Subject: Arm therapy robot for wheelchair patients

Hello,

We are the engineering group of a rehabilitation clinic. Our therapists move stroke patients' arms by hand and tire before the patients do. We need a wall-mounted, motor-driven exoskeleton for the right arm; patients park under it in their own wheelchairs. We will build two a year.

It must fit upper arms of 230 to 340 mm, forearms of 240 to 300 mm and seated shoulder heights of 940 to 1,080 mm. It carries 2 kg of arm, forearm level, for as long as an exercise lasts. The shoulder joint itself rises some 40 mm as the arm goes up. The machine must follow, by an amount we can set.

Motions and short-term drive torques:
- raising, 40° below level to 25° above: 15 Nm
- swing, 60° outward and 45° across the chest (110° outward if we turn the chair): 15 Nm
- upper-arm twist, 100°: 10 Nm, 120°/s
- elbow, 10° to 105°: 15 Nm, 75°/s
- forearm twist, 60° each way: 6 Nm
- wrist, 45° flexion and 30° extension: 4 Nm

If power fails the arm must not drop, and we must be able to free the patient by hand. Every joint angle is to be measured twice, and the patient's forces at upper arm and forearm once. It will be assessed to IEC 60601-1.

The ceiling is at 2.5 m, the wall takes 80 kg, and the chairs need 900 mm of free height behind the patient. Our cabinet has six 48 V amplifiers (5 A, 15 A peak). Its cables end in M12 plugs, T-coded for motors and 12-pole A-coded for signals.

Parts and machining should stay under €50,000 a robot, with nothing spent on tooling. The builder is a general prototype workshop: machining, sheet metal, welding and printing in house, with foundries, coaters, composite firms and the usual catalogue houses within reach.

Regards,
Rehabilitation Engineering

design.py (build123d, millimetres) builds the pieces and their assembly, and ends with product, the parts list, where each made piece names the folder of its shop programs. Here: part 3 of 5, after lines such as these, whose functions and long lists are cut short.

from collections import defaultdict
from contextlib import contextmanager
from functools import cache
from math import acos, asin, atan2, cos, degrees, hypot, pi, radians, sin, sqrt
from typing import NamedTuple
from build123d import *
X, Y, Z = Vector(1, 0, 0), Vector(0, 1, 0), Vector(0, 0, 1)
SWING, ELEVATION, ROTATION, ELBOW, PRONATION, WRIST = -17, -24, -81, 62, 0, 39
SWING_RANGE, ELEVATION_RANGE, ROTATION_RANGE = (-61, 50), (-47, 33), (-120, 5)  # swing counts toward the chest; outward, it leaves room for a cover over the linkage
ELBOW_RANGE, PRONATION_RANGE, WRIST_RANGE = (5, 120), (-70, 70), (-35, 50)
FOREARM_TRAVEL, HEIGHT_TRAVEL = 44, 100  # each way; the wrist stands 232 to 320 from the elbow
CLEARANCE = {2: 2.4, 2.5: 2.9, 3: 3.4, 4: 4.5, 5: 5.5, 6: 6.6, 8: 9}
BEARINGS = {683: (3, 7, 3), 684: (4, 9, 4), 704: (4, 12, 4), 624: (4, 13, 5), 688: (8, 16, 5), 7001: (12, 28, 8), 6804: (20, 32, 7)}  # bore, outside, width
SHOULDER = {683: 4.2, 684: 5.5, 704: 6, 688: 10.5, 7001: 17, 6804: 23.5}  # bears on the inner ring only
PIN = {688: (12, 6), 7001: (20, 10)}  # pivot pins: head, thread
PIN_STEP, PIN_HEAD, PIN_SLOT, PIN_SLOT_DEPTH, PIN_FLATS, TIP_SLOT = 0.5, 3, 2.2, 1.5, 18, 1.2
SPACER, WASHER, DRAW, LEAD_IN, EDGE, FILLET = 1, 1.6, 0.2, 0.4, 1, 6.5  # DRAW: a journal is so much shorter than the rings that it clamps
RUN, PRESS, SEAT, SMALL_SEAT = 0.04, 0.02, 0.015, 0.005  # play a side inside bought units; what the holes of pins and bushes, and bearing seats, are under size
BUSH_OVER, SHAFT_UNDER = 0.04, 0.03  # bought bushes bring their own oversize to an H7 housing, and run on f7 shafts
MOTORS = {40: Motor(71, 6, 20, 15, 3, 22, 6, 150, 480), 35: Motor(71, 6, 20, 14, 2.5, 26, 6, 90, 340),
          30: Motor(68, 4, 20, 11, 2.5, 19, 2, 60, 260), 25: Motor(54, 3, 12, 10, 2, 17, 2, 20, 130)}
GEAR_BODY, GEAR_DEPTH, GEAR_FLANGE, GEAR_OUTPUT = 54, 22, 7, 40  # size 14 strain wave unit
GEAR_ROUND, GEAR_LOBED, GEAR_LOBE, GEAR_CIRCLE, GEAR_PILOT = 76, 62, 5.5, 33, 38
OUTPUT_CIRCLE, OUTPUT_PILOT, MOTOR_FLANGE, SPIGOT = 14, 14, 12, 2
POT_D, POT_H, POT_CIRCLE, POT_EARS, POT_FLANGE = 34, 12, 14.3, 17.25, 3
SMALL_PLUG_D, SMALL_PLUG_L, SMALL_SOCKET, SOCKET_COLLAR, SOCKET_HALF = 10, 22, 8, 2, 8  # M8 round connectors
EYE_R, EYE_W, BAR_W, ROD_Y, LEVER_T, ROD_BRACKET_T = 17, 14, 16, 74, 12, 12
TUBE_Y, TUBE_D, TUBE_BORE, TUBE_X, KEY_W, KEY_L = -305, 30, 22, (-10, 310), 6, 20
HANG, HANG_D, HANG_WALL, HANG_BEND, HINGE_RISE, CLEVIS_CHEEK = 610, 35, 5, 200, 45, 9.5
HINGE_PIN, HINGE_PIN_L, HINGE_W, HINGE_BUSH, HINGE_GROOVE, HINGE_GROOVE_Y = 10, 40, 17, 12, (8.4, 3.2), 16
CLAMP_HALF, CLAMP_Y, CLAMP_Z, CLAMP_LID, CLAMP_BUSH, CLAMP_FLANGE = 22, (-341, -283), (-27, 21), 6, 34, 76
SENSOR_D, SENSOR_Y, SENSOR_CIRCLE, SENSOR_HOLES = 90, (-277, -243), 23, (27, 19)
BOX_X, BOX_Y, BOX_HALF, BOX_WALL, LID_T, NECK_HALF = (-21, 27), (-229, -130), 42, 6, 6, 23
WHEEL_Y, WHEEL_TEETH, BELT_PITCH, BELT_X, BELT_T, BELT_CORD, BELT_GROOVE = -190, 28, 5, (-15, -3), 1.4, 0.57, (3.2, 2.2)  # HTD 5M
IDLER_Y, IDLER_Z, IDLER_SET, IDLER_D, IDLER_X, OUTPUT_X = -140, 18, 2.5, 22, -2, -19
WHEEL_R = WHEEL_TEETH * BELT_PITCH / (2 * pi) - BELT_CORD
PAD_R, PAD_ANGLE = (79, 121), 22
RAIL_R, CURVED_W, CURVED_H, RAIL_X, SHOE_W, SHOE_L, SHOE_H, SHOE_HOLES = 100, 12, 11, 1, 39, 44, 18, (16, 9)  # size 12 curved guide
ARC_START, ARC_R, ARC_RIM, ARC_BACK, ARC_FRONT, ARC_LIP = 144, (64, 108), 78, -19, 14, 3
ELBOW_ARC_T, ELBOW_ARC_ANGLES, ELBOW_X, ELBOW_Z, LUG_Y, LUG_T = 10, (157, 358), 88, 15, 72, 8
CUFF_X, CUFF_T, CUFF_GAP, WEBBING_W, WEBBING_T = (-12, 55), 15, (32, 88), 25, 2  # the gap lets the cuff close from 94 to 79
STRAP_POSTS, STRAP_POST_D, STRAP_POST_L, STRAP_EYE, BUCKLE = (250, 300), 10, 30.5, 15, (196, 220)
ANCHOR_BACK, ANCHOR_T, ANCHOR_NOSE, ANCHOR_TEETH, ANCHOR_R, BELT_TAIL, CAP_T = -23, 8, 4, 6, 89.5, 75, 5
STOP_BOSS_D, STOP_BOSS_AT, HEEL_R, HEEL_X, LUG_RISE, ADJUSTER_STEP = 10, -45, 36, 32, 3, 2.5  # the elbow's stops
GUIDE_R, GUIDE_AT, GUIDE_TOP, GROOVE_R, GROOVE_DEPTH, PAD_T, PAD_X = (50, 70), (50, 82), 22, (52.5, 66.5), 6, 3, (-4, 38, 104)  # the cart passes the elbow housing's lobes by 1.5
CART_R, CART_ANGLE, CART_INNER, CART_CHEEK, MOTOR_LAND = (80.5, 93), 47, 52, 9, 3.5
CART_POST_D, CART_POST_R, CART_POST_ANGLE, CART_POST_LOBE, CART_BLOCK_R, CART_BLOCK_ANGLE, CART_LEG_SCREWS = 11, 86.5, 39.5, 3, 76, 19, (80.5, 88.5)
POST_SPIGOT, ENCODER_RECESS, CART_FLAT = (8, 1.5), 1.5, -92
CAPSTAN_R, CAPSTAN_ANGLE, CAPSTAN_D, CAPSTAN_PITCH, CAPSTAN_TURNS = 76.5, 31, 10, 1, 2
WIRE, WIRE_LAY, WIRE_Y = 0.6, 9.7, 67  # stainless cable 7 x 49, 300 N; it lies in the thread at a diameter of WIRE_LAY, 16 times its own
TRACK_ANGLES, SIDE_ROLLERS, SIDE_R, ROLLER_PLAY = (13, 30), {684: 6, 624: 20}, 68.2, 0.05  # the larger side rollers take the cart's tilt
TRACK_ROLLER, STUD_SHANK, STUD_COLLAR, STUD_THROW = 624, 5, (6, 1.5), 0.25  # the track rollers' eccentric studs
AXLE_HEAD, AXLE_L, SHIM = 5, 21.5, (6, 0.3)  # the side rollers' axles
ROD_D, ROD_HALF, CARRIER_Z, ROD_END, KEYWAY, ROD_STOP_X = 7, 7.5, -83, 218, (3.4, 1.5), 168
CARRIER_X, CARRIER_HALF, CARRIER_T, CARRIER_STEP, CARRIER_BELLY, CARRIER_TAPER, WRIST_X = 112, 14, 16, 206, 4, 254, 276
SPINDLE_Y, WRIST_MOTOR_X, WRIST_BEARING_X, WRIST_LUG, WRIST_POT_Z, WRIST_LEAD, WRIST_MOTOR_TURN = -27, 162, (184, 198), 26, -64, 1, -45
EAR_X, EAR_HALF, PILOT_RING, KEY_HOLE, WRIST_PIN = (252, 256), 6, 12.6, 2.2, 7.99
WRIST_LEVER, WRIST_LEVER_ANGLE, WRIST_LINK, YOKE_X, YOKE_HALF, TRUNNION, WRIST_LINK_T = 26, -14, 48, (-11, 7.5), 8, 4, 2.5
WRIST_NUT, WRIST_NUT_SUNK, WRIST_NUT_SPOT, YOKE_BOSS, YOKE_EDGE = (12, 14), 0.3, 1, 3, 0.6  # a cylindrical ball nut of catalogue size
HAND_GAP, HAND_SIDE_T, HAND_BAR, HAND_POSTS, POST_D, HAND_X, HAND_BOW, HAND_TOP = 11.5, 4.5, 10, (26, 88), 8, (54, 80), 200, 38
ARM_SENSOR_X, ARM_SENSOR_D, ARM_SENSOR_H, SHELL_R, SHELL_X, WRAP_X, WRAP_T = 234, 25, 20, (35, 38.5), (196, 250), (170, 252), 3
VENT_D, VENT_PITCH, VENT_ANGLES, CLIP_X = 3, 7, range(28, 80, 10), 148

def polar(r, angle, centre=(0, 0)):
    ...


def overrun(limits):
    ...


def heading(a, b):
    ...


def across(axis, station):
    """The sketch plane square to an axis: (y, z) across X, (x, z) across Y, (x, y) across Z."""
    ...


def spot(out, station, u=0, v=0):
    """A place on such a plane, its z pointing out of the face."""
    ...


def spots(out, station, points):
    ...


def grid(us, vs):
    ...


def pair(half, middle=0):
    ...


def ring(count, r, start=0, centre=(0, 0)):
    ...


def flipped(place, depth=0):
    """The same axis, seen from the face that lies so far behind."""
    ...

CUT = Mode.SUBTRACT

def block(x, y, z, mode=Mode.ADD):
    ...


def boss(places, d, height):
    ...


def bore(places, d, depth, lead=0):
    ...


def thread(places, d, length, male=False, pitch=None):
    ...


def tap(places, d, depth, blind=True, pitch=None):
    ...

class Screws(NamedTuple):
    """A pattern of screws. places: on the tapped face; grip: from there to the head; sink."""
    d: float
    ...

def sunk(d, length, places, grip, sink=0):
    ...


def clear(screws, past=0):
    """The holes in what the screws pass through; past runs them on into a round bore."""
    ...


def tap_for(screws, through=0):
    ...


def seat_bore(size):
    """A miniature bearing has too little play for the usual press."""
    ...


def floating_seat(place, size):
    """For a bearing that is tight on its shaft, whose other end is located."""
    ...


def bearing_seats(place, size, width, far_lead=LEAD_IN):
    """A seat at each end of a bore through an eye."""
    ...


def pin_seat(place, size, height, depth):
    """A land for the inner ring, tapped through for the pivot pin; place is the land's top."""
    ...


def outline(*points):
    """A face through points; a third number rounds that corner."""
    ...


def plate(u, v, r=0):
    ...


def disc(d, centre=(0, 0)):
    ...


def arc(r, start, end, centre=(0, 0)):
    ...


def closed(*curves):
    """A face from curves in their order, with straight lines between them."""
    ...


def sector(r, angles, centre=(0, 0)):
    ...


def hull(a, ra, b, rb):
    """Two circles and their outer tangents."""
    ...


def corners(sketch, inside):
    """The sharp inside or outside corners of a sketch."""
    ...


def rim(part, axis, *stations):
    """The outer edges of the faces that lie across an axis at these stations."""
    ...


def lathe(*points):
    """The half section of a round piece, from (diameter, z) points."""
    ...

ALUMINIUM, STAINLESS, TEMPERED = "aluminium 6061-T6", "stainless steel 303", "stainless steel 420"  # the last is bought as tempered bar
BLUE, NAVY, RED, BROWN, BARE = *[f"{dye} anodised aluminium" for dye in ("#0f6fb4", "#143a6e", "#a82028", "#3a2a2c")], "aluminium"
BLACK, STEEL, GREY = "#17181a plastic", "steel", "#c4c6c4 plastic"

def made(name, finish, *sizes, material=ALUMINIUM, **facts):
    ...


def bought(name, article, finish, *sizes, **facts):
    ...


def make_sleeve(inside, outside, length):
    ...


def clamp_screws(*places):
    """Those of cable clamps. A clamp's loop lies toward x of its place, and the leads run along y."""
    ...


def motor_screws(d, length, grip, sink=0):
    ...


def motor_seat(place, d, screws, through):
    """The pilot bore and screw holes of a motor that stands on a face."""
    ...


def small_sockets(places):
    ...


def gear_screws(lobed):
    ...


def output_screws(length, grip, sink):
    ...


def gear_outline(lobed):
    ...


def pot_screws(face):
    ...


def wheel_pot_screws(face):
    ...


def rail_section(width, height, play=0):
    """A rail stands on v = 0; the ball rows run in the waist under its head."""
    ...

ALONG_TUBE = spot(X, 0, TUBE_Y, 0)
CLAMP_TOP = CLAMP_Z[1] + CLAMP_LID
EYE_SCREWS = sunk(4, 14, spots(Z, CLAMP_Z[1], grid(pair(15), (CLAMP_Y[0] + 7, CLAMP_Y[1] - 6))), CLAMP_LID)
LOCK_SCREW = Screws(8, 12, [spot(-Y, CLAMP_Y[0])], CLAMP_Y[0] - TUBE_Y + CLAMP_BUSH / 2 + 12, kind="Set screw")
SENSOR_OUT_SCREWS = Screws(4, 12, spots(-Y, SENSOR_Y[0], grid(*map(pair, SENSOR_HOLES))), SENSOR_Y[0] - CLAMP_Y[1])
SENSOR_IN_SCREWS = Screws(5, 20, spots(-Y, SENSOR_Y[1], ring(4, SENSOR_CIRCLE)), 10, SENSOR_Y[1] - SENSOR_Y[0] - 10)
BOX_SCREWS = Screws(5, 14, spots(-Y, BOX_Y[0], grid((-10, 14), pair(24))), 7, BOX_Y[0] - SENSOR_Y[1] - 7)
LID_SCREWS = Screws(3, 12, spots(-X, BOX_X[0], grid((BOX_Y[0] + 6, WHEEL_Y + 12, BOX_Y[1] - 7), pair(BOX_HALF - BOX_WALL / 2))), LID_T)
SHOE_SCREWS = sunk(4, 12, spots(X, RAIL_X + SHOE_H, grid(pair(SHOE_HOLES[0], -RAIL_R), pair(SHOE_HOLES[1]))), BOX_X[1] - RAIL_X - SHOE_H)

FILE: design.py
TAB_SCREWS = sunk(3, 14, spots(X, RAIL_X + SHOE_H, [polar(r, 183.5 - PAD_ANGLE) for r in pair(9, RAIL_R)]), SHOE_SCREWS.grip)
ROTATION_GEAR_AT = spot(-X, OUTPUT_X - GEAR_DEPTH, WHEEL_Y)
WHEEL_POT_AT = spot(X, BOX_X[1] - BOX_WALL - POT_H, WHEEL_Y)
WHEEL_FOOT, WHEEL_HUB = 3, WHEEL_POT_AT.position.X + PIN_STEP + PIN_HEAD - OUTPUT_X
WHEEL_SCREWS = output_screws(16, 10, IDLER_X - OUTPUT_X - 10)
IDLER_AT = spots(X, IDLER_X, grid([IDLER_Y], pair(IDLER_Z)))
NIPPLE_AT, BOX_LEAD_AT = spot(Z, BOX_HALF, 4, BOX_Y[1] - 9), spot(-Z, -BOX_HALF, 14, WHEEL_Y)
SENSOR_SOCKET_AT = Rot(0, 45, 0) * spot(-Z, -SENSOR_D / 2 - SOCKET_COLLAR, 0, sum(SENSOR_Y) / 2 + 4)
GROMMET, BOX_CLAMP_AT = 7, spot(X, BOX_X[1], -170, -21) * Rot(0, 0, 135)


@made("Clamp block", NAVY)
def make_clamp_block():
    with BuildPart() as part:
        with BuildSketch(across(Y, CLAMP_Y[0])):
            add(outline((-CLAMP_HALF, CLAMP_Z[0], 2), (CLAMP_HALF, CLAMP_Z[0], 2), (CLAMP_HALF, CLAMP_Z[1]), (-CLAMP_HALF, CLAMP_Z[1])))
        extrude(amount=CLAMP_Y[1] - CLAMP_Y[0], dir=Y)
        boss(spot(Y, CLAMP_Y[1]), CLAMP_FLANGE, SENSOR_OUT_SCREWS.grip)
        boss(spot(Y, SENSOR_Y[0]), 20 - RUN, SPIGOT)
        bore(ALONG_TUBE * Pos(0, 0, CLAMP_HALF), CLAMP_BUSH, 2 * CLAMP_HALF, LEAD_IN)
        with BuildSketch(), Locations((0, TUBE_Y)):
            SlotOverall(KEY_L, KEY_W)
        extrude(amount=CLAMP_Z[1], mode=CUT)
        tap_for(LOCK_SCREW, through=TUBE_Y - CLAMP_Y[0] - CLAMP_BUSH / 2 + 1)
        tap(spots(-Y, CLAMP_Y[0], grid(pair(15), [0])), 3, 6)
        tap_for(EYE_SCREWS)
        clear(SENSOR_OUT_SCREWS)
    return part.part


@made("Clamp bush", "white plastic", material="acetal (POM)")
def make_clamp_bush():
    with BuildPart() as part:
        boss(spot(X, -CLAMP_HALF), CLAMP_BUSH + 0.08, 2 * CLAMP_HALF)
        bore(spot(X, CLAMP_HALF), TUBE_D + 0.3, 2 * CLAMP_HALF)  # pressing it in takes 0.1 off this
        with BuildSketch():
            SlotOverall(KEY_L + 1, KEY_W + 0.5)
        extrude(amount=CLAMP_BUSH, mode=CUT)
    return part.part


@made("Hinge eye", NAVY)
def make_hinge_eye():
    with BuildPart() as part:
        block(pair(CLAMP_HALF), CLAMP_Y, (CLAMP_Z[1], CLAMP_TOP))
        with BuildSketch(across(Y, TUBE_Y)):
            add(plate(pair(13), (CLAMP_TOP, HINGE_RISE)))
            add(disc(26, (0, HINGE_RISE)))
        extrude(amount=HINGE_W / 2, both=True)
        for s in (-1, 1):  # bushes: the swing torque would brinell balls that stand so close
            bore(spot(Y * s, TUBE_Y + s * HINGE_W / 2, 0, HINGE_RISE), HINGE_BUSH, HINGE_W, LEAD_IN)
        clear(EYE_SCREWS)
    return part.part


@bought("Main force sensor", "six-axis force and torque sensor 90 mm, 1000 N 90 Nm", NAVY, grams=380, material="aluminium")
def make_main_force_sensor():
    length = SENSOR_Y[1] - SENSOR_Y[0]
    with BuildPart() as part:
        revolve(lathe((20, 0), (SENSOR_D - 6, 0), (SENSOR_D - 4, 1), (SENSOR_D - 4, 7), (SENSOR_D - 8, 7), (SENSOR_D - 8, 8), (SENSOR_D, 8), (SENSOR_D, length), (20, length)), Axis.Z)
        own = spot(Y, SENSOR_Y[0]).inverse()
        tap_for(SENSOR_OUT_SCREWS.at(own))
        clear(SENSOR_IN_SCREWS.at(own))
        small_sockets(own * SENSOR_SOCKET_AT)
    return part.part


@made("Sensor flange", NAVY)
def make_sensor_flange():
    length = BOX_Y[0] - SENSOR_Y[1]
    with BuildPart() as part:
        revolve(lathe((0, -SPIGOT), (20 - RUN, -SPIGOT), (20 - RUN, 0), (SENSOR_D - 2, 0), (SENSOR_D, 1), (SENSOR_D, 6), (SENSOR_D - 2, 7), (SENSOR_D - 4, 7),
                      (SENSOR_D - 4, length - 1), (SENSOR_D - 6, length), (0, length)), Axis.Z)
        own = spot(Y, SENSOR_Y[1]).inverse()
        tap_for(SENSOR_IN_SCREWS.at(own), through=length)
        clear(BOX_SCREWS.at(own))
        tap([Rot(0, 0, a) * spot(X, SENSOR_D / 2 - 2, 0, length - 3.8) for a in pair(10)], 3, 5)  # spare holes
    return part.part


def box_outline():
    return outline((BOX_Y[0], -BOX_HALF, 4), (BOX_Y[1], -BOX_HALF, 4), (BOX_Y[1], BOX_HALF, 4), (BOX_Y[0], BOX_HALF, 4))


@made("Pulley box", BROWN)
def make_pulley_box():
    """Open toward the arm for the belt; its neck carries the curved rail's block."""
    inner, end_wall = BOX_HALF - BOX_WALL, BOX_Y[0] + 8
    with BuildPart() as part:
        extrude(across(X, BOX_X[0]) * box_outline(), BOX_X[1] - BOX_X[0], dir=X)
        with BuildSketch(across(X, BOX_X[0])):
            add(outline((end_wall, -inner, FILLET), (0, -inner), (0, inner), (end_wall, inner, FILLET)))
        extrude(amount=BOX_X[1] - BOX_X[0] - BOX_WALL, mode=CUT)
        with BuildSketch(across(X, BOX_X[1])) as sketch:
            add(box_outline())
            add(plate((BOX_Y[1], -RAIL_R), pair(NECK_HALF)))
            add(sector(PAD_R, pair(PAD_ANGLE, 180)))
            fillet(corners(sketch, inside=True), 3.2)
        extrude(amount=-BOX_WALL)
        with BuildSketch(across(X, BOX_X[1])):
            add(sector(PAD_R, pair(PAD_ANGLE, 180)))
        extrude(amount=-SHOE_SCREWS.grip)
        tap_for(LID_SCREWS)
        tap_for(BOX_SCREWS, through=end_wall - BOX_Y[0])
        tap_for(wheel_pot_screws(flipped(WHEEL_POT_AT, -POT_H)), through=BOX_WALL)
        tap(spots(Z, BOX_HALF, grid([10], pair(20, WHEEL_Y + 6))), 3, BOX_WALL, blind=False)  # spare holes
        tap_for(clamp_screws(BOX_CLAMP_AT), through=BOX_WALL)
        tap(NIPPLE_AT, 6, BOX_WALL, blind=False)
        bore(BOX_LEAD_AT, GROMMET, BOX_WALL)  # for the potentiometer's lead
        clear(SHOE_SCREWS)
        clear(TAB_SCREWS)
    return part.part


@made("Box lid", BROWN)
def make_box_lid():
    back, seat = BOX_X[0] - LID_T, OUTPUT_X - GEAR_DEPTH
    with BuildPart() as part:
        extrude(across(X, back) * box_outline(), LID_T, dir=X)
        extrude(ROTATION_GEAR_AT * gear_outline(True), back - seat, dir=X)
        bore(ROTATION_GEAR_AT, GEAR_BODY, BOX_X[0] - seat, LEAD_IN)
        for z in pair(IDLER_Z):  # the idlers' studs slide in slots to tension the belt
            ends = [(IDLER_Y, end) for end in pair(IDLER_SET, z)]
            extrude(across(X, BOX_X[0]) * hull(ends[0], 7, ends[1], 7), IDLER_X - EYE_W - SPACER - WASHER - BOX_X[0], dir=X)
            extrude(across(X, back) * hull(ends[0], 3.15, ends[1], 3.15), IDLER_X - back, dir=X, mode=CUT)
        tap_for(gear_screws(True).at(ROTATION_GEAR_AT))
        clear(LID_SCREWS)
    return part.part

@made("Toothed wheel", BARE)
def make_toothed_wheel():
    """HTD 5M; the slot in its hub turns the potentiometer"""
    width = IDLER_X - OUTPUT_X - WHEEL_FOOT
    with BuildPart() as part:
        with BuildSketch(across(Z, WHEEL_FOOT)):
            Circle(WHEEL_R)
            with PolarLocations(WHEEL_R + 1.5, WHEEL_TEETH):
                SlotCenterToCenter(4, BELT_GROOVE[0], mode=CUT)
        extrude(amount=width)
        boss(Pos(), GEAR_OUTPUT - 2, WHEEL_FOOT)
        boss(spot(-Z, 0), OUTPUT_PILOT - RUN, SPIGOT)
        boss(Pos(), PIN[688][0], WHEEL_HUB)
        block(pair(PIN[688][0]), pair(PIN_SLOT / 2), (WHEEL_HUB - PIN_SLOT_DEPTH, WHEEL_HUB), CUT)
        clear(WHEEL_SCREWS.at(flipped(Pos(0, 0, -GEAR_DEPTH))))
    return part.part


@made("Idler", "brass", material="brass C360")
def make_idler():
    with BuildPart() as part:
        boss(spot(-Z, 0), IDLER_D, EYE_W)
        chamfer(part.edges().filter_by(GeomType.CIRCLE), LEAD_IN)
        bearing_seats(Pos(), 688, EYE_W)
    return part.part


BELT = "open toothed belt HTD 5M x 12"


@bought("Belt", BELT, "black rubber", grams=22, material="rubber CR", flexible=True)
def make_belt():
    """Lies on the carrier arc; two idlers hold it round the toothed wheel."""
    wheel, idler, far = (WHEEL_Y, 0), (IDLER_Y, IDLER_Z), (IDLER_Y, -IDLER_Z)
    idler_r, start = IDLER_D / 2 + BELT_T, ARC_START + ROTATION
    leave = heading((0, 0), idler) - degrees(acos((ARC_R[1] + idler_r) / hypot(*idler)))
    meet = heading(wheel, idler) + degrees(acos((WHEEL_R + idler_r) / hypot(IDLER_Y - WHEEL_Y, IDLER_Z)))
    wraps = [((0, 0), ARC_R[1], 1, start, leave), (idler, idler_r, -1, leave + 180, meet + 180), (wheel, WHEEL_R, 1, meet, 360 - meet),
             (far, idler_r, -1, 180 - meet, 180 - leave), ((0, 0), ARC_R[1], 1, 360 - leave, start + 180)]
    with BuildPart() as part:
        with BuildSketch(across(X, BELT_X[0])):
            add(closed(*[arc(r, a, b, centre) for centre, r, _, a, b in wraps], *[arc(r + s * BELT_T, b, a, centre) for centre, r, s, a, b in wraps[::-1]]))
        extrude(amount=BELT_X[1] - BELT_X[0])
    return part.part


@bought("Belt end", BELT, "black rubber", material="rubber CR", flexible=True)
def make_belt_end():
    """Passes over an end stop and lies in its grooves."""
    outer, under, tooth = ARC_R[1] + BELT_T, -ANCHOR_T - BELT_T, BELT_GROOVE[0] / 2 - 0.05
    with BuildPart() as part:
        with BuildSketch(across(X, BELT_X[0])):
            add(outline((ARC_R[1], 0), (ARC_R[1], -ANCHOR_T, ANCHOR_NOSE), (BELT_TAIL, -ANCHOR_T), (BELT_TAIL, under), (outer, under, ANCHOR_NOSE + BELT_T), (outer, 0)))
            with Locations((ANCHOR_R, 0.3 - ANCHOR_T)), GridLocations(BELT_PITCH, 0, ANCHOR_TEETH, 1):
                Circle(tooth)
        extrude(amount=BELT_X[1] - BELT_X[0])
    return part.part


@bought("Grease nipple", "grease nipple M6", STEEL, grams=5)
def make_grease_nipple():
    with BuildPart() as part:
        with BuildSketch():
            RegularPolygon(5, 6, major_radius=False)
        extrude(amount=5)
        revolve(lathe((0, -5.5), (6, -5.5), (6, 12), (4.5, 14), (6.5, 17), (4, 20), (0, 20)), Axis.Z)
        thread(Pos(), 6, 5.5, male=True)
    return part.part


@bought("Grommet", "rubber grommet 3.5 x 7", "black rubber", grams=1, material="rubber")
def make_grommet():
    with BuildPart() as part:
        revolve(lathe((3.5, 1.5), (10, 1.5, 0.7), (10, 0), (GROMMET, 0), (GROMMET, -BOX_WALL), (3.5, -BOX_WALL)), Axis.Z)
    return part.part


@made("Stop tab", NAVY)
def make_stop_tab():
    """Meets the end stop at the limit of outward rotation."""
    with BuildPart() as part:
        with BuildSketch(across(X, RAIL_X + SHOE_H)) as sketch:
            add(sector(pair(15, RAIL_R), (ARC_START + ROTATION_RANGE[1] + 1, 186.5 - PAD_ANGLE)))
            fillet(corners(sketch, inside=False), 2)
        extrude(amount=-6)
        tap_for(TAB_SCREWS, through=6)
    return part.part


# ---- Curved rail, carrier arc and elbow

ARC_AT = Rot(ARC_START, 0, 0)  # the half rings are drawn from +y over the top
CURVED_RAIL_SCREWS = Screws(3, 12, spots(X, RAIL_X, [polar(RAIL_R, 60 * k + a) for k in range(3) for a in (7, 30, 53)]), 6, CURVED_H - 6)
END_STOP_SCREWS = [sunk(4, 16, spots(-Z, 0, grid((-13, 7.5), [s * (ARC_R[0] + 6)])), ANCHOR_T) for s in (-1, 1)]
BELT_CAP_SCREWS = sunk(3, 10, spots(-Z, -ANCHOR_T, grid(pair(10.5, sum(BELT_X) / 2), [0])), CAP_T)
BELT_CAP_AT = [Pos(0, s * ANCHOR_R, 0) for s in (-1, 1)]
ARC_SCREW_R, ELBOW_ARC_X = (ARC_R[0] + ARC_RIM) / 2, ARC_FRONT + ELBOW_ARC_T
ELBOW_ARC_SCREWS = Screws(4, 14, spots(X, ARC_FRONT, [polar(ARC_SCREW_R, a) for a in (205, 240, 275, 310)]), 6, ELBOW_ARC_T - 6)
HOUSING_SCREWS = Screws(4, 35, spots(-X, ELBOW_ARC_X, [polar(ARC_SCREW_R, a) for a in (165, 186)]), 25, ELBOW_ARC_X - ARC_BACK - 25)
STRAP_POST_SCREWS = Screws(5, 40, spots(X, ELBOW_ARC_X, [polar(ARC_SCREW_R, a) for a in STRAP_POSTS]), STRAP_POST_L)
POT_BRACKET_Y = LUG_Y + SPACER
POT_BRACKET_SCREWS = Screws(4, 20, spots(-X, ELBOW_ARC_X, grid([POT_BRACKET_Y + EYE_W / 2], (-27, -11))), ELBOW_ARC_T)
ELBOW_GEAR_AT = spot(-Y, -LUG_Y - GEAR_DEPTH, ELBOW_X, ELBOW_Z)
ELBOW_PIVOT = spot(Y, POT_BRACKET_Y + EYE_W, ELBOW_X, ELBOW_Z)


def curved_section(play=0):
    return Plane((RAIL_X, RAIL_R, 0), x_dir=-Y, z_dir=Z) * rail_section(CURVED_W, CURVED_H, play)


@bought("Curved rail", "curved linear ball guide size 12, radius 100, 180 degrees", STEEL, grams=260)
def make_curved_rail():
    with BuildPart() as part:
        revolve(curved_section(), Axis.X, 180)
        clear(CURVED_RAIL_SCREWS)
    return part.part


@bought("Rail shoe", "curved linear ball guide size 12, radius 100, 180 degrees", STEEL, grams=80)
def make_rail_shoe():
    with BuildPart() as part:
        block((RAIL_X + 3, RAIL_X + SHOE_H), pair(SHOE_W / 2, -RAIL_R), pair(SHOE_L / 2))
        revolve(curved_section(RUN), Axis.X, mode=CUT)
        tap_for(SHOE_SCREWS)
    return part.part


@made("Carrier arc", RED)
def make_carrier_arc():
    with BuildPart() as part:
        for radii, front in ((ARC_R, RAIL_X), ((ARC_R[0], ARC_RIM), ARC_FRONT), ((ARC_R[0], ARC_R[1] + ARC_LIP), ARC_BACK + ARC_LIP)):
            with BuildSketch(across(X, ARC_BACK)):
                add(sector(radii, (0, 180)))
            extrude(amount=front - ARC_BACK)
        with BuildSketch(across(X, ARC_BACK)) as pockets:  # lightened from behind
            add(sector((ARC_RIM, RAIL_R - 6), (16, 164)))
            fillet(pockets.vertices(), FILLET)
        extrude(amount=15, mode=CUT)
        own = ARC_AT.inverse()
        tap_for(CURVED_RAIL_SCREWS)
        tap_for(ELBOW_ARC_SCREWS.at(own))
        clear(HOUSING_SCREWS.at(own))
        for screws in END_STOP_SCREWS:
            tap_for(screws)
    return part.part


@made("Lower end stop", BARE, -1)
@made("Upper end stop", BARE, 1)
def make_end_stop(side):
    """Anchors the belt by its teeth. The upper one meets the stop tab; the lower one has a nose that meets the rail's block."""
    def section(inner):
        return across(X, ANCHOR_BACK) * outline((side * inner, 0), (side * ARC_R[1], 0), (side * ARC_R[1], -ANCHOR_T, ANCHOR_NOSE), (side * inner, -ANCHOR_T))

    with BuildPart() as part:
        for inner, front in ((ARC_R[0], ARC_FRONT), (ARC_RIM + 1, RAIL_X + SHOE_H)):
            extrude(section(inner), front - 0.5 - ANCHOR_BACK, dir=X)
        if side < 0:
            with BuildSketch(across(X, ARC_FRONT - 0.5)):
                add(plate((-ARC_R[1], -ARC_RIM - 1), (0, SHOE_L)))
                add(Rot(0, 0, -ARC_START - overrun(ROTATION_RANGE)[0]) * plate((-2 * RAIL_R, 0), pair(SHOE_L / 2)), mode=CUT)
            extrude(amount=RAIL_X + SHOE_H - ARC_FRONT)
        with BuildSketch(across(Z, -ANCHOR_T)), Locations((sum(BELT_X) / 2, side * ANCHOR_R)), GridLocations(0, BELT_PITCH, 1, ANCHOR_TEETH):
            SlotCenterToCenter(BELT_X[1] - BELT_X[0], BELT_GROOVE[0])
        extrude(amount=BELT_GROOVE[1], mode=CUT)
        clear(END_STOP_SCREWS[side > 0])
        tap_for(BELT_CAP_SCREWS.at(BELT_CAP_AT[side > 0]), through=ANCHOR_T)
    return part.part


@made("Belt cap", "dark grey plastic", material="acetal (POM)")
def make_belt_cap():
    """Keeps the belt's teeth in the end stop's grooves."""
    with BuildPart() as part:
        with BuildSketch(across(Z, -ANCHOR_T)):
            add(plate((ANCHOR_BACK - 1, ARC_FRONT - 0.5), pair(ARC_R[1] - ANCHOR_R), 3))
        extrude(amount=-CAP_T)
        block((BELT_X[0] - 0.5, BELT_X[1] + 0.5), pair(ARC_R[1]), (-ANCHOR_T - BELT_T, -ANCHOR_T), CUT)
        chamfer(rim(part, Z, -ANCHOR_T - CAP_T), EDGE)
        clear(BELT_CAP_SCREWS)
    return part.part


@made("Elbow arc", BLUE)
def make_elbow_arc():
    with BuildPart() as part:
        with BuildSketch(across(X, ARC_FRONT)) as sketch:
            add(sector((ARC_R[0], ARC_RIM), ELBOW_ARC_ANGLES))
            add(plate((POT_BRACKET_Y - 4, POT_BRACKET_Y + EYE_W), (-35, -2), 3))
            fillet(corners(sketch, inside=True), 3.2)
        extrude(amount=ELBOW_ARC_T)
        for screws in (ELBOW_ARC_SCREWS, HOUSING_SCREWS, POT_BRACKET_SCREWS):
            clear(screws)
        tap_for(STRAP_POST_SCREWS, through=ELBOW_ARC_T)
    return part.part


@made("Elbow housing", NAVY)
def make_elbow_housing():
    """The drive lug's heel meets its boss with the arm straight, and the lug's back the ledge on its foot with the arm bent."""
    seat, inner, span, ledge = -LUG_Y - GEAR_DEPTH, -LUG_Y - 1, (-14, 25), (ELBOW_X - 49, ELBOW_X - GEAR_BODY / 2 - 1)
    with BuildPart() as part:
        with BuildSketch(across(Y, seat)) as sketch:
            add(Pos(ELBOW_X, ELBOW_Z) * gear_outline(True))
            add(outline((ELBOW_ARC_X + 6, span[0]), (ELBOW_X - 10, span[0]), (ELBOW_X - 10, span[1]), (ELBOW_ARC_X + 6, span[1])))
            fillet(corners(sketch, inside=True), FILLET)
        extrude(amount=inner - seat, dir=Y)
        block((ELBOW_ARC_X, ELBOW_X - 42), (seat, seat + 10), (-40, 40), CUT)
        with BuildSketch(across(Y, 4 - ARC_RIM)):
            add(outline((ELBOW_ARC_X, span[0]), (ELBOW_X - 42, span[0]), (ledge[1], ELBOW_Z - 10), (ledge[1], ELBOW_Z), (ledge[0], ELBOW_Z, 3.5), (ledge[0], span[1]), (ELBOW_ARC_X, span[1])))
        extrude(amount=ARC_RIM - 4 - ARC_R[0], dir=Y)
        boss(spot(Y, inner, *polar(GEAR_CIRCLE, STOP_BOSS_AT, (ELBOW_X, ELBOW_Z))), STOP_BOSS_D, LUG_T + 1)
        bore(ELBOW_GEAR_AT, GEAR_BODY, inner - seat, LEAD_IN)
        tap_for(gear_screws(True).at(ELBOW_GEAR_AT))
        tap_for(HOUSING_SCREWS)
    return part.part


@made("Pot bracket", NAVY)
def make_pot_bracket():
    with BuildPart() as part:
        with BuildSketch(across(Y, POT_BRACKET_Y)) as sketch:
            add(outline((ELBOW_ARC_X, -35), (ELBOW_X - 30, -35, 20), (ELBOW_X + 14, ELBOW_Z - 8), (ELBOW_X - 10, ELBOW_Z + 10), (ELBOW_X - 42, -3, 20), (ELBOW_ARC_X, -3)))
            add(disc(42, (ELBOW_X, ELBOW_Z)))
            fillet(corners(sketch, inside=True), FILLET)
        extrude(amount=EYE_W, dir=Y)
        chamfer(rim(part, Y, POT_BRACKET_Y, POT_BRACKET_Y + EYE_W), EDGE)
        bearing_seats(ELBOW_PIVOT, 688, EYE_W)
        tap_for(pot_screws(ELBOW_PIVOT))
        tap_for(POT_BRACKET_SCREWS)
    return part.part


WEBBING_R, WEBBING_X = (ARC_R[0] - WEBBING_T, ARC_R[0]), ELBOW_ARC_X + 3
PADDING = {"Upper arm cuff": ((WEBBING_R[0] - CUFF_T, WEBBING_R[0]), CUFF_X, (CUFF_GAP[1], CUFF_GAP[0] + 360)),
           "Forearm liner": ((SHELL_R[0] - WRAP_T, SHELL_R[0]), SHELL_X, (180, 360)), "Forearm wrap": ((SHELL_R[1], SHELL_R[1] + WRAP_T), WRAP_X, (-50, 230))}


@made("Upper arm cuff", "black fabric", *PADDING["Upper arm cuff"], material="foam")
@made("Forearm liner", "black fabric", *PADDING["Forearm liner"], material="foam")
@made("Forearm wrap", "black fabric", *PADDING["Forearm wrap"], material="fabric")
def make_padding(radii, along, angles):
    with BuildPart() as part:
        with BuildSketch(across(X, along[0])):
            add(sector(radii, angles))
        extrude(amount=along[1] - along[0])
    return part.part


PAD_ANGLES, PAD_TAB = (172, 368), 48


@made("Guide pad", "#d02a28 fabric", material="fabric")
def make_guide_pad():
    """Two tabs reach back beside the elbow."""
    radii = (GUIDE_R[0] - PAD_T, GUIDE_R[0])
    with BuildPart() as part:
        extrude(across(X, PAD_X[0]) * sector(radii, PAD_ANGLES), PAD_X[2] - PAD_X[0], dir=X)
        extrude(across(X, PAD_X[0]) * sector((10, GUIDE_R[1]), (PAD_ANGLES[0] + PAD_TAB, PAD_ANGLES[1] - PAD_TAB)), PAD_X[1] - PAD_X[0], dir=X, mode=CUT)
    return part.part


@bought("Cuff tape", "self-adhesive hook tape 25 x 2, 195 long", "black fabric", grams=3, material="fabric", flexible=True)
def make_cuff_tape():
    """Keeps the empty cuff in the carrier arc, and carries no load"""
    return make_padding(WEBBING_R, (CUFF_X[0], CUFF_X[0] + WEBBING_W), (ARC_START + 2, ARC_START + 178))


@made("Strap post", BARE)
def make_strap_post():
    """Takes a strap's sewn eye, and leads its pull into the elbow arc"""
    inside, flange = CLEARANCE[STRAP_POST_SCREWS.d], STRAP_POST_L - 2
    with BuildPart() as part:
        revolve(lathe((inside, 0), (STRAP_POST_D, 0), (STRAP_POST_D, flange), (STRAP_POST_D + 5, flange), (STRAP_POST_D + 5, STRAP_POST_L), (inside, STRAP_POST_L)), Axis.Z)
    return part.part


UPPER_ARM_STRAP, BUCKLE_MID, BUCKLE_R = "two-part webbing strap 25 mm with sewn eyes and cam buckle, 1 kN", sum(BUCKLE) / 2, ARC_R[0] + 5


@bought("Cuff strap", UPPER_ARM_STRAP, "black fabric", 1, grams=14, material="fabric", flexible=True)
@bought("Buckle strap", UPPER_ARM_STRAP, "black fabric", 0, grams=3, material="fabric", flexible=True)
def make_cuff_strap(long):
    """The long one runs from its post round the cuff and through the buckle, and draws the arm into the arcs; the short one holds the buckle."""
    post = STRAP_POSTS[long]
    seam = post + (STRAP_EYE if long else -STRAP_EYE)
    eye = lambda grown: hull(polar(ARC_SCREW_R, post), STRAP_POST_D / 2 + grown, polar(WEBBING_R[1] + 0.2, seam), grown)
    with BuildPart() as part:
        with BuildSketch(across(X, WEBBING_X)):
            add(eye(WEBBING_T))
            add(eye(0.05), mode=CUT)
            add(sector(WEBBING_R, (seam, BUCKLE_MID + 360) if long else (BUCKLE_MID + 3, seam)))
            if long:  # the tail comes out of the buckle's window
                add(sector((WEBBING_R[0], BUCKLE_R + WEBBING_T), (BUCKLE_MID - 2, BUCKLE_MID)))
                add(sector((BUCKLE_R, BUCKLE_R + WEBBING_T), (BUCKLE_MID - 2, BUCKLE[1] + 4)))
        extrude(amount=WEBBING_W)
    return part.part


@bought("Cuff buckle", UPPER_ARM_STRAP, "white plastic", grams=8, material="acetal (POM)")
def make_cuff_buckle():
    """The short strap is sewn to one end, and the cam at the other grips the long one."""
    with BuildPart() as part:
        extrude(across(X, WEBBING_X - 2) * sector((WEBBING_R[0], BUCKLE_R), BUCKLE), WEBBING_W + 4, dir=X)
        with BuildSketch(across(X, WEBBING_X)):
            add(sector((WEBBING_R[0] - 1, WEBBING_R[1]), (BUCKLE[0] - 1, BUCKLE[1] + 1)))
            add(sector((WEBBING_R[0], ARC_RIM), (BUCKLE_MID - 2, BUCKLE_MID + 2)))
        extrude(amount=WEBBING_W, mode=CUT)
    return part.part


# ---- Forearm guide and cart

GUIDE_MID, LUG_TOP = sum(GUIDE_AT) / 2, GUIDE_TOP + LUG_T
LUG_SCREWS = [Screws(4, 14, spots(Z, GUIDE_TOP, grid(pair(6, GUIDE_MID), [s * 57.5])), LUG_T - 3, 3) for s in (-1, 1)]
WIRE_RATIO, WIRE_END = (2 * GUIDE_R[1] + WIRE) / WIRE_LAY, 90 + degrees(atan2(GUIDE_TOP, WIRE_Y))
WIRE_OFFSET = round(CAPSTAN_PITCH * (CAPSTAN_TURNS + WIRE_RATIO * WIRE_END / 360), 1)  # the anchors are staggered, as the capstans' thread leads the cable
ADJUSTER_AT = [spot(Z, LUG_TOP - (ADJUSTER_STEP if s < 0 else 0), GUIDE_MID - s * WIRE_OFFSET, s * WIRE_Y) for s in (-1, 1)]
DRIVE_LUG_SCREWS = output_screws(12, LUG_T - 3, 3)
CART_X = (GUIDE_AT[0] - SPACER, GUIDE_AT[1] + SPACER)
CART_STOP = round(90 + degrees(atan2(GUIDE_TOP, LUG_Y)) - overrun(PRONATION_RANGE)[1])  # the rear cheek's shoulders meet the lugs
CAPSTANS = [polar(CAPSTAN_R, s * CAPSTAN_ANGLE - 90) for s in (-1, 1)]  # potentiometer, motor
CAPSTAN_AT = [Rot(s * CAPSTAN_ANGLE, 0, 0) * spot(X, CART_X[1] + CART_CHEEK, 0, -CAPSTAN_R) * Rot(0, 0, -90) for s in (-1, 1)]
CART_MOTOR_AT, CART_MOTOR_SCREWS = CAPSTAN_AT[1] * Pos(0, 0, MOTOR_LAND), motor_screws(30, 10, 5, CART_CHEEK + MOTOR_LAND - 5)
CART_POST_AT, POST_LOBES = [Rot(s * CART_POST_ANGLE, 0, 0) for s in (-1, 1)], [polar(CART_POST_R, a) for a in pair(CART_POST_LOBE, -90)]
CART_POST_SCREWS = Screws(3, 45, spots(-X, CART_X[1], POST_LOBES), CART_X[1] - CART_X[0] + CART_CHEEK - 4.5, 4.5)
CART_BLOCK_SCREWS = CART_POST_SCREWS._replace(places=spots(-X, CART_X[1], [polar(r, CART_BLOCK_ANGLE - 94) for r in CART_LEG_SCREWS]))
CART_SCREWS = CART_POST_SCREWS._replace(places=CART_POST_SCREWS.at(*CART_POST_AT).places + CART_BLOCK_SCREWS.places)
ROD_SCREWS = Screws(3, 12, spots(-X, CART_X[0], grid(pair(ROD_HALF), [CARRIER_Z])), CART_CHEEK - 3.5, 3.5)
CAPSTAN_SCREW = Screws(3, 3, [spot(X, CAPSTAN_D / 2, 0, -CART_CHEEK - 3.5)], -0.5, kind="Set screw")
ROLLER_BORE, TRACK_D, TRACK_W = BEARINGS[TRACK_ROLLER]
TRACK_RADII = (GROOVE_R[1] - TRACK_D / 2 - ROLLER_PLAY, GROOVE_R[0] + TRACK_D / 2 + ROLLER_PLAY)  # the middle two rollers bear on a groove's outer wall, the end two on its inner wall
TRACKS = [(r, s * a) for r, a in zip(TRACK_RADII, TRACK_ANGLES) for s in (-1, 1)]
NOTCH_PLAY, AXLE_TOP, CART_CLAMP_AT = 0.5, SIDE_R - CART_INNER - 0.5, spot(-Z, CART_FLAT, 58.5) * Rot(0, 0, -90)


def track_studs(side):
    """Places of the studs on a cheek's inner face; x points along the groove."""
    return [Rot(a, 0, 0) * spot(X * -side, CART_X[side > 0], 0, -r) for r, a in TRACKS]


def radial(side, angle, r):
    """In the middle of a cheek's thickness, pointing at the forearm."""
    return Rot(angle, 0, 0) * Pos(CART_X[side > 0] + side * CART_CHEEK / 2, 0, -r)


def stud_screws(side):
    return Screws(3, 4, [radial(side, a, r - (STUD_SHANK - SHAFT_UNDER) / 2) for r, a in TRACKS], 4, kind="Set screw")


def side_rollers(side, size):
    """Places of the rollers that bear on a side face, their axes pointing at the forearm."""
    x = GUIDE_AT[side > 0] + side * (BEARINGS[size][1] / 2 + ROLLER_PLAY)
    return [Rot(a, 0, 0) * Pos(x, 0, -SIDE_R) for a in pair(SIDE_ROLLERS[size])]


@made("Forearm guide", RED, material="aluminium 7075-T6")
def make_forearm_guide():
    with BuildPart() as part:
        with BuildSketch(across(X, GUIDE_AT[0])):
            add(sector(GUIDE_R, (150, 390)))
            add(plate(pair(100), (GUIDE_TOP, 100)), mode=CUT)
        extrude(amount=GUIDE_AT[1] - GUIDE_AT[0])
        for x, way in zip(GUIDE_AT, (1, -1)):
            with BuildSketch(across(X, x)):
                add(sector(GROOVE_R, (150, 390)))
            extrude(amount=way * GROOVE_DEPTH, mode=CUT)
        bore(spots(X, GUIDE_AT[1], [polar(sum(GROOVE_R) / 2, 186 + 7 * k) for k in range(25)]), 4.8, GUIDE_AT[1] - GUIDE_AT[0])
        for screws in LUG_SCREWS:
            tap_for(screws)
    return part.part


@made("Drive lug", RED, -1)
@made("Pivot lug", RED, 1)
def make_lug(side):
    """Caps one end of the guide, anchors the drive cable, and reaches back to the elbow's axis.
    The drive lug's heel and back are radial, and meet the housing's stops."""
    straight, bent = overrun(ELBOW_RANGE)
    heel, high = STOP_BOSS_AT + degrees(asin(STOP_BOSS_D / 2 / GEAR_CIRCLE)) - straight, LUG_TOP + LUG_RISE
    cap, step_x = [(HEEL_X, GUIDE_TOP, 5), (GUIDE_AT[1], GUIDE_TOP), (GUIDE_AT[1], LUG_TOP)], GUIDE_MID - 2
    drive = [(0, 0), polar(HEEL_R, heel), (HEEL_X, -sqrt(HEEL_R ** 2 - HEEL_X ** 2)), *cap, (step_x - 1, LUG_TOP), (step_x - 9, high, 8), polar(high / sin(radians(bent)), 180 - bent)]
    with BuildPart() as part:
        with BuildSketch(across(Y, side * LUG_Y)) as sketch:
            add(outline(*drive) if side < 0 else outline((0, -7), (HEEL_X - 6, 4, 8), *cap, (HEEL_X - 10, LUG_TOP, 8), (0, 6)))
            Circle(20 if side < 0 else 14)
            fillet(corners(sketch, inside=True), 3.5)
        extrude(amount=LUG_T, dir=Y * -side)
        block(GUIDE_AT, (side * (GUIDE_R[0] - 2), side * LUG_Y), (GUIDE_TOP, LUG_TOP))
        if side < 0:
            with BuildSketch(across(Z, LUG_TOP - ADJUSTER_STEP)):  # keeps the adjuster clear of the upper end stop
                add(plate((step_x, GUIDE_AT[1] + 10), (-LUG_Y - 10, 4.5 - WIRE_Y), 3.2))
            extrude(amount=ADJUSTER_STEP, mode=CUT)
            boss(spot(-Y, -LUG_Y), OUTPUT_PILOT - RUN, SPIGOT)
            clear(DRIVE_LUG_SCREWS.at(spot(-Y, -LUG_Y - GEAR_DEPTH)))
        else:
            pin_seat(spot(Y, LUG_Y + SPACER), 688, SPACER, LUG_T + SPACER)
        clear(LUG_SCREWS[side > 0])
        tap(ADJUSTER_AT[side > 0], 4, ADJUSTER_AT[side > 0].position.Z - GUIDE_TOP, blind=False)
    return part.part


@made("Rear cart cheek", BARE, -1)
@made("Front cart cheek", BARE, 1)
def make_cart_cheek(side):
    """The front one is notched, and the rear one recessed: the carrier and the wrist's motor come in so far for a short forearm. A land lifts the motor over a roller."""
    inner = CART_X[side > 0]
    with BuildPart() as part:
        with BuildSketch(across(X, inner)) as sketch:
            add(sector(CART_R, pair(CART_ANGLE, -90)))
            fillet(sketch.vertices(), 5)
            add(sector((CART_INNER, CART_R[1] - 5), pair(CART_STOP if side < 0 else CAPSTAN_ANGLE + 7, -90)))
            fillet(corners(sketch, inside=True), 3.2)
            if side > 0:
                add(disc(WRIST_LUG + NOTCH_PLAY, (SPINDLE_Y, CARRIER_Z)), mode=CUT)
                add(plate((SPINDLE_Y, CARRIER_HALF + NOTCH_PLAY), (-CART_R[1] - 10, ROD_TOP + ROD_CLAMP_T + NOTCH_PLAY), 1.6), mode=CUT)
        extrude(amount=side * CART_CHEEK)
        if side > 0:
            with BuildSketch(Plane(CAPSTAN_AT[1])):
                for end in ring(2, MOTORS[30].circle / 2):
                    add(hull((0, 0), 8.5, end, 4.5))
            extrude(amount=MOTOR_LAND)
        for size, angle in SIDE_ROLLERS.items():
            _, outside, width = BEARINGS[size]
            with BuildSketch(across(X, inner)):
                for a in pair(angle):
                    add(Rot(0, 0, a) * plate(pair(outside / 2 + 1.2), pair(width / 2 + SHIM[1] + 0.03, -SIDE_R), 1.6))
            extrude(amount=side * (CART_CHEEK + MOTOR_LAND), mode=CUT)
            mouths = [place * Pos(0, 0, AXLE_TOP + 0.6) for place in side_rollers(side, size)]
            bore(mouths, ROLLER_BORE, AXLE_L + 1.6)
            tap(mouths, AXLE_HEAD, AXLE_HEAD + 2)
        bore(track_studs(side), STUD_SHANK, CART_CHEEK)
        for r, a in TRACKS:
            tap(radial(side, a, CART_INNER - 0.1), 3, r - CART_INNER - 1.5, blind=False)
        bore([place * spot(X * -side, inner, *POST_LOBES[0]) for place in CART_POST_AT], POST_SPIGOT[0], POST_SPIGOT[1] + 0.2)
        if side > 0:
            tap(CAPSTAN_AT[0], 8, CART_CHEEK, blind=False)
            motor_seat(CART_MOTOR_AT, 30, CART_MOTOR_SCREWS, CART_CHEEK + MOTOR_LAND)
            tap_for(CART_SCREWS, through=CART_CHEEK)
        else:
            floating_seat(spots(X, inner, CAPSTANS), 684)
            bore(spots(X, inner, CAPSTANS), 7, CART_CHEEK)
            bore(spot(X, inner, SPINDLE_Y, CARRIER_Z), WRIST_LUG + NOTCH_PLAY, ENCODER_RECESS)
            clear(CART_SCREWS)
            clear(ROD_SCREWS)
    return part.part


@made("Cart block", BARE)
def make_cart_block():
    """Holds the rods, and ends the carrier's way in; its leg reaches on to the front cheek."""
    stop = CARRIER_X - FOREARM_TRAVEL
    with BuildPart() as part:
        with BuildSketch(across(X, CART_X[0])) as sketch:
            add(sector((CART_BLOCK_R, CART_R[1]), pair(CART_BLOCK_ANGLE, -90)))
            add(plate((-CART_R[1], NOTCH_PLAY - CARRIER_HALF), (-CART_R[1], 0)), mode=CUT)
            fillet(sketch.vertices(), 2)
            add(plate(pair(CART_R[1]), (CART_FLAT - 5, CART_FLAT)), mode=CUT)
        extrude(amount=CART_X[1] - CART_X[0])
        block((stop, CART_X[1]), pair(CARRIER_HALF + NOTCH_PLAY), (-CART_R[1], 0), CUT)
        bore(spots(X, stop, grid(pair(ROD_HALF), [CARRIER_Z])), ROD_D, stop - CART_X[0], LEAD_IN)
        clear(CART_BLOCK_SCREWS)
        tap_for(clamp_screws(CART_CLAMP_AT))
    return part.part


@made("Cart post", BARE)
def make_cart_post():
    """Its spigots locate the cheeks, and two screws keep them parallel under the side rollers' load. Its length sets these rollers' play."""
    with BuildPart() as part:
        with BuildSketch(across(X, CART_X[0])) as sketch:
            with Locations(*POST_LOBES):
                Circle(CART_POST_D / 2)
            fillet(corners(sketch, inside=True), FILLET)
        extrude(amount=CART_X[1] - CART_X[0])
        boss([spot(X * s, x, *POST_LOBES[0]) for s, x in zip((-1, 1), CART_X)], POST_SPIGOT[0] - SHAFT_UNDER, POST_SPIGOT[1])
        clear(CART_POST_SCREWS, past=POST_SPIGOT[1])
    return part.part


@made("Roller stud", STEEL, material=STAINLESS)
def make_roller_stud():
    """Its journal is eccentric: turned by the slot until the roller just bears, it is locked by a set screw. The roller is bonded against the collar"""
    shank, (collar, height), end = STUD_SHANK - SHAFT_UNDER, STUD_COLLAR, 0.2 - CART_CHEEK
    with BuildPart() as part:
        revolve(lathe((0, end), (shank - 0.6, end), (shank, end + 0.3), (shank, 0), (collar, 0), (collar, height), (0, height)), Axis.Z)
        boss(spot(Z, height, STUD_THROW), ROLLER_BORE - SHAFT_UNDER, TRACK_W - 0.2)
        block(pair(collar), pair(TIP_SLOT / 2), (end, end + PIN_SLOT_DEPTH), CUT)
    return part.part


@made("Roller axle", STEEL, material=STAINLESS)
def make_roller_axle():
    """Slides through a side roller and its two shims, lies in both walls of the window, and screws out again by its slotted head"""
    journal = ROLLER_BORE - SHAFT_UNDER
    with BuildPart() as part:
        revolve(lathe((0, -AXLE_L), (journal - 0.6, -AXLE_L), (journal, 0.3 - AXLE_L), (journal, -AXLE_HEAD - 0.5), (AXLE_HEAD, -AXLE_HEAD), (AXLE_HEAD, 0), (0, 0)), Axis.Z)
        block(pair(AXLE_HEAD), pair(TIP_SLOT / 2), (-PIN_SLOT_DEPTH, 0), CUT)
        thread(Pos(), AXLE_HEAD, AXLE_HEAD + 0.5, male=True)
    return part.part


@made("Capstan", STEEL, material=STAINLESS)
def make_capstan():
    """The drive cable lies in the turns of its fine thread, which outlast the cable's walk at both ends."""
    top, bottom, width, root = -CART_CHEEK - 0.5, CART_X[0] - CART_X[1] - CART_CHEEK, BEARINGS[684][2], CAPSTAN_D - 1.6 * CAPSTAN_PITCH
    collar, end = top - 6, top - 6 - 2 * CAPSTAN_PITCH
    with BuildPart() as part:
        revolve(lathe((0, bottom - width), (3.4, bottom - width), (4, bottom - width + 0.3), (4, bottom), (SHOULDER[684], bottom), (SHOULDER[684], bottom + 1),
                      (root, bottom + 1), (CAPSTAN_D, bottom + 1.8), (CAPSTAN_D, end), (root, end), (root, collar), (CAPSTAN_D, collar), (CAPSTAN_D, top), (0, top)), Axis.Z)
        bore(spot(Z, top), MOTORS[30].shaft, 13)
        tap_for(CAPSTAN_SCREW, through=4)
        thread(spot(-Z, bottom + 1), CAPSTAN_D, end - bottom - 1, male=True, pitch=CAPSTAN_PITCH)
    return part.part


@made("Forearm rod", STEEL, material=TEMPERED)
def make_forearm_rod():
    """A screw in the carrier runs in its keyway, so that the loosened carrier cannot slide off"""
    width, depth = KEYWAY
    with BuildPart() as part:
        boss(Pos(), ROD_D, ROD_END - CART_X[0])  # bought as ground bar h6
        chamfer(part.edges().filter_by(GeomType.CIRCLE), LEAD_IN)
        with BuildSketch(across(X, ROD_D / 2)), Locations((0, ROD_STOP_X - CART_X[0])):
            SlotCenterToCenter(2 * FOREARM_TRAVEL, width, rotation=90)
        extrude(amount=-depth, mode=CUT)
        tap_for(ROD_SCREWS._replace(places=[spot(-Z, 0)]))
    return part.part


# ---- Forearm carrier and wrist

CARRIER_TOP, CARRIER_LOW = pair(CARRIER_T / 2, CARRIER_Z)[::-1]
BELLY_Z, ROD_TOP, ROD_CLAMP_T = CARRIER_LOW - CARRIER_BELLY, CARRIER_Z + ROD_D / 2, 5
ROD_CLAMP_SCREWS = Screws(4, 16, spots(-Z, ROD_TOP, grid((125, 156, 192), [0])), ROD_TOP - BELLY_Z - 4.5, 4.5)
ROD_STOP_SCREW = Screws(3, 4, [spot(Y, CARRIER_HALF, ROD_STOP_X, CARRIER_Z)], 0)
WRIST_BRACKET_SCREWS = Screws(3, 10, spots(-Y, -CARRIER_HALF, grid((171.5, 179.5), [CARRIER_LOW])), 4)
ARM_SENSOR_SCREWS = Screws(3, 16, spots(-Z, CARRIER_TOP, grid(pair(8, ARM_SENSOR_X), [0])), CARRIER_T - 5, 5)
ARM_SENSOR_SOCKET_AT = spot(-X, ARM_SENSOR_X - ARM_SENSOR_D / 2 - SOCKET_COLLAR, 0, CARRIER_TOP + 12)
SHELL_SCREWS = Screws(3, 12, spots(Z, CARRIER_TOP + ARM_SENSOR_H, grid([ARM_SENSOR_X], pair(8))), 7, 21)
WRIST_MOTOR_AT, WRIST_MOTOR_SCREWS = spot(-X, WRIST_MOTOR_X, SPINDLE_Y, CARRIER_Z) * Rot(0, 0, WRIST_MOTOR_TURN), motor_screws(25, 8, 4)
WRIST_SCREW_AT, EAR_AT = (spot(X, x[1], SPINDLE_Y, CARRIER_Z) for x in (WRIST_BEARING_X, EAR_X))

WRIST_POT_SCREW = Screws(3, 4, [spot(-Y, SPINDLE_Y - 9.5, sum(WRIST_BEARING_X) / 2, WRIST_POT_Z)], 0, kind="Set screw")
WRIST_NUT_X = YOKE_X[1] - WRIST_NUT_SUNK - WRIST_NUT[1]
YOKE_SCREW = Screws(3, 6, [spot(-Y, -YOKE_HALF - YOKE_BOSS, WRIST_NUT_X + WRIST_NUT[1] / 2)], 0, kind="Set screw")
CLIP_AT, CLIP_RISE = spot(Y, CARRIER_HALF, CLIP_X, CARRIER_Z), 3.8
HAND_LEVER, LINK_PIN_HOLE = polar(WRIST_LEVER, WRIST_LEVER_ANGLE - 90), 3.03
POST_SCREWS = [sunk(3, 10, spots(Z * s, s * HAND_GAP, grid(HAND_POSTS, [0])), HAND_SIDE_T) for s in (-1, 1)]
HAND_BLOCK, HAND_BACK, HAND_PLATE_T = HAND_GAP + HAND_SIDE_T + 4, -11, 6
HAND_SCREWS = Screws(3, 16, spots(Y, HAND_BAR / 2, grid(pair(7, sum(HAND_X) / 2), [0])), 2, 3)
HAND_SLOT_FLOOR = -HAND_BAR / 2 - 0.1
THUMB_TIP = spot(-Y, -HAND_BAR / 2, sum(HAND_X) / 2, -HAND_GAP - HAND_SIDE_T / 2)
HAND_BOW_AT, HAND_REACH = (HAND_BACK + HAND_BOW, HAND_BLOCK), degrees(asin((HAND_TOP - CARRIER_Z - HAND_BLOCK) / HAND_BOW))
STRAP_R, STRAP_AT = 54, (15, 68)


def key_holes(x, centre, depth):
    """In line with the wrist motor's screws, for their key."""
    bore(spots(X, x, ring(2, MOTORS[25].circle / 2, -WRIST_MOTOR_TURN, centre)), KEY_HOLE, depth)


@made("Forearm carrier", BARE)
def make_forearm_carrier():
    """Its ear holds the far end of the wrist's ball screw, and ends the nut's way."""
    groove, groove_end = ROD_D / 2 + 0.03, ROD_END + FOREARM_TRAVEL + 2
    (back, front), root, neck, tip = EAR_X, 1 - CARRIER_HALF, SPINDLE_Y + YOKE_HALF + 0.7, SPINDLE_Y - EAR_HALF
    with BuildPart() as part:
        with BuildSketch(across(Z, CARRIER_LOW)):
            add(plate((CARRIER_X, CARRIER_TAPER), pair(CARRIER_HALF)))
            add(hull((CARRIER_TAPER, 0), CARRIER_HALF, (WRIST_X, 0), 11))
        extrude(amount=CARRIER_T)
        with BuildSketch(across(Z, CARRIER_Z)):  # hollowed in front for the pin of the wrist's links
            add(outline((back - 12, root), (back - 12, -CARRIER_HALF), (back - 8, -CARRIER_HALF, 3.5), (back - 4, neck), (back, neck, 2.1), (back, tip), (front, tip), (front, neck - 2.7),
                        (back + 1.5, neck, 2.1), (back + 1.5, root - 1.5, 2.1), (back + 7, root)))
        extrude(amount=EAR_HALF, both=True)
        block((CARRIER_X, CARRIER_STEP), pair(CARRIER_HALF), (BELLY_Z, CARRIER_LOW))
        block((CARRIER_X, CARRIER_STEP), pair(CARRIER_HALF), (ROD_TOP - 0.3, CARRIER_TOP), CUT)
        with BuildSketch(across(Z, CARRIER_Z - ROD_D / 2)):
            for y in pair(ROD_HALF):
                add(outline((CARRIER_X, y - groove), (groove_end, y - groove, 2.1), (groove_end, y + groove, 2.1), (CARRIER_X, y + groove)))
        extrude(amount=CARRIER_T, mode=CUT)
        bearing_seats(spot(Z, CARRIER_TOP, WRIST_X), 688, CARRIER_T)
        bore(EAR_AT, seat_bore(683), front - back, LEAD_IN)
        clear(ROD_CLAMP_SCREWS)
        clear(ARM_SENSOR_SCREWS)
        tap_for(WRIST_BRACKET_SCREWS)
        tap(spots(-Z, CARRIER_LOW, grid([225], pair(ROD_HALF))), 3, CARRIER_T / 2 - ROD_D / 2, blind=False)  # spare holes
        tap_for(ROD_STOP_SCREW, through=CARRIER_HALF - ROD_HALF - groove)
    return part.part


@bought("Cable clip", "self-adhesive cable clip for 4 mm", "white plastic", grams=1, material="PA6")
def make_cable_clip():
    with BuildPart() as part:
        with BuildSketch():
            RectangleRounded(14, 14, 2)
        extrude(amount=1.5)
        extrude(across(X, 0) * sector((2.1, 3.3), (-120, 170), (0, CLIP_RISE)), 4, both=True)
    return part.part


@made("Rod clamp", BARE)
def make_rod_clamp():
    """Three screws draw it onto the rods, which sets the forearm's length."""
    with BuildPart() as part:
        with BuildSketch(across(Z, ROD_TOP)):
            add(plate((CARRIER_X, CARRIER_STEP - 1), pair(CARRIER_HALF - 1), 2))
        extrude(amount=ROD_CLAMP_T)
        tap_for(ROD_CLAMP_SCREWS, through=ROD_CLAMP_T)
    return part.part


@made("Wrist bracket", BARE)
def make_wrist_bracket():
    """Carries the wrist's motor, the ball screw's bearings and the potentiometer."""
    centre, motor_wall, width = (SPINDLE_Y, CARRIER_Z), WRIST_MOTOR_SCREWS.grip, WRIST_BEARING_X[1] - WRIST_BEARING_X[0]
    with BuildPart() as part:
        with BuildSketch(across(X, WRIST_MOTOR_X)) as body:
            add(disc(WRIST_LUG, centre))
            add(plate((SPINDLE_Y, -CARRIER_HALF), pair(WRIST_LUG / 2, CARRIER_Z)))
        extrude(amount=WRIST_BEARING_X[1] - WRIST_MOTOR_X)
        block((WRIST_MOTOR_X + motor_wall, WRIST_BEARING_X[0]), (2 * SPINDLE_Y, -CARRIER_HALF - WRIST_BRACKET_SCREWS.grip), pair(WRIST_LUG, CARRIER_Z), CUT)
        with BuildSketch(across(X, WRIST_BEARING_X[0])) as sketch:
            add(body.sketch_local)
            add(plate(pair(9.5, SPINDLE_Y), (CARRIER_Z, WRIST_POT_Z + 8.5), 3))
            fillet(corners(sketch, inside=True), 3.2)
        extrude(amount=width)
        bearing_seats(WRIST_SCREW_AT, 704, width, 0)
        bore(spot(X, WRIST_BEARING_X[1], SPINDLE_Y, WRIST_POT_Z), 11.1, width)
        bore(WRIST_MOTOR_AT, PILOT_RING, motor_wall, LEAD_IN)  # the rear seat is bored through this hole; its bearing, the nut with its socket and the coupling go in by it
        clear(WRIST_MOTOR_SCREWS.at(WRIST_MOTOR_AT))
        key_holes(WRIST_BEARING_X[1], centre, width)
        clear(WRIST_BRACKET_SCREWS)
        tap_for(WRIST_POT_SCREW, through=5)
    return part.part


@made("Pilot ring", BARE)
def make_pilot_ring():
    """Centres the wrist's motor in its bracket"""
    return make_sleeve(MOTORS[25].pilot, PILOT_RING - RUN, WRIST_MOTOR_SCREWS.grip)


@made("Nut yoke", BARE)
def make_nut_yoke():
    """Holds the ball nut against a shoulder, where a set screw locks it; its trunnions push the links, its arm the potentiometer's rod."""
    arm, rise = (YOKE_X[0], YOKE_X[0] + 4), WRIST_POT_Z - CARRIER_Z
    with BuildPart() as part:
        block(YOKE_X, (-YOKE_HALF - YOKE_BOSS, YOKE_HALF), pair(YOKE_HALF))
        chamfer(rim(part, X, YOKE_X[1]), YOKE_EDGE)
        block(arm, pair(4), (0, rise + 4))
        boss([spot(Z * s, s * YOKE_HALF) for s in (-1, 1)], TRUNNION - 0.04, WRIST_LINK_T + 0.5)
        bore(spot(X, YOKE_X[1]), WRIST_NUT[0], YOKE_X[1] - WRIST_NUT_X, LEAD_IN)
        bore(spot(X, YOKE_X[1]), 7, YOKE_X[1] - YOKE_X[0])
        tap_for(YOKE_SCREW, through=YOKE_HALF + YOKE_BOSS - WRIST_NUT[0] / 2 + 0.5)
        tap(spot(-X, arm[0], 0, rise), 3, 4, blind=False)
        key_holes(YOKE_X[1], (0, 0), YOKE_X[1] - YOKE_X[0])
    return part.part
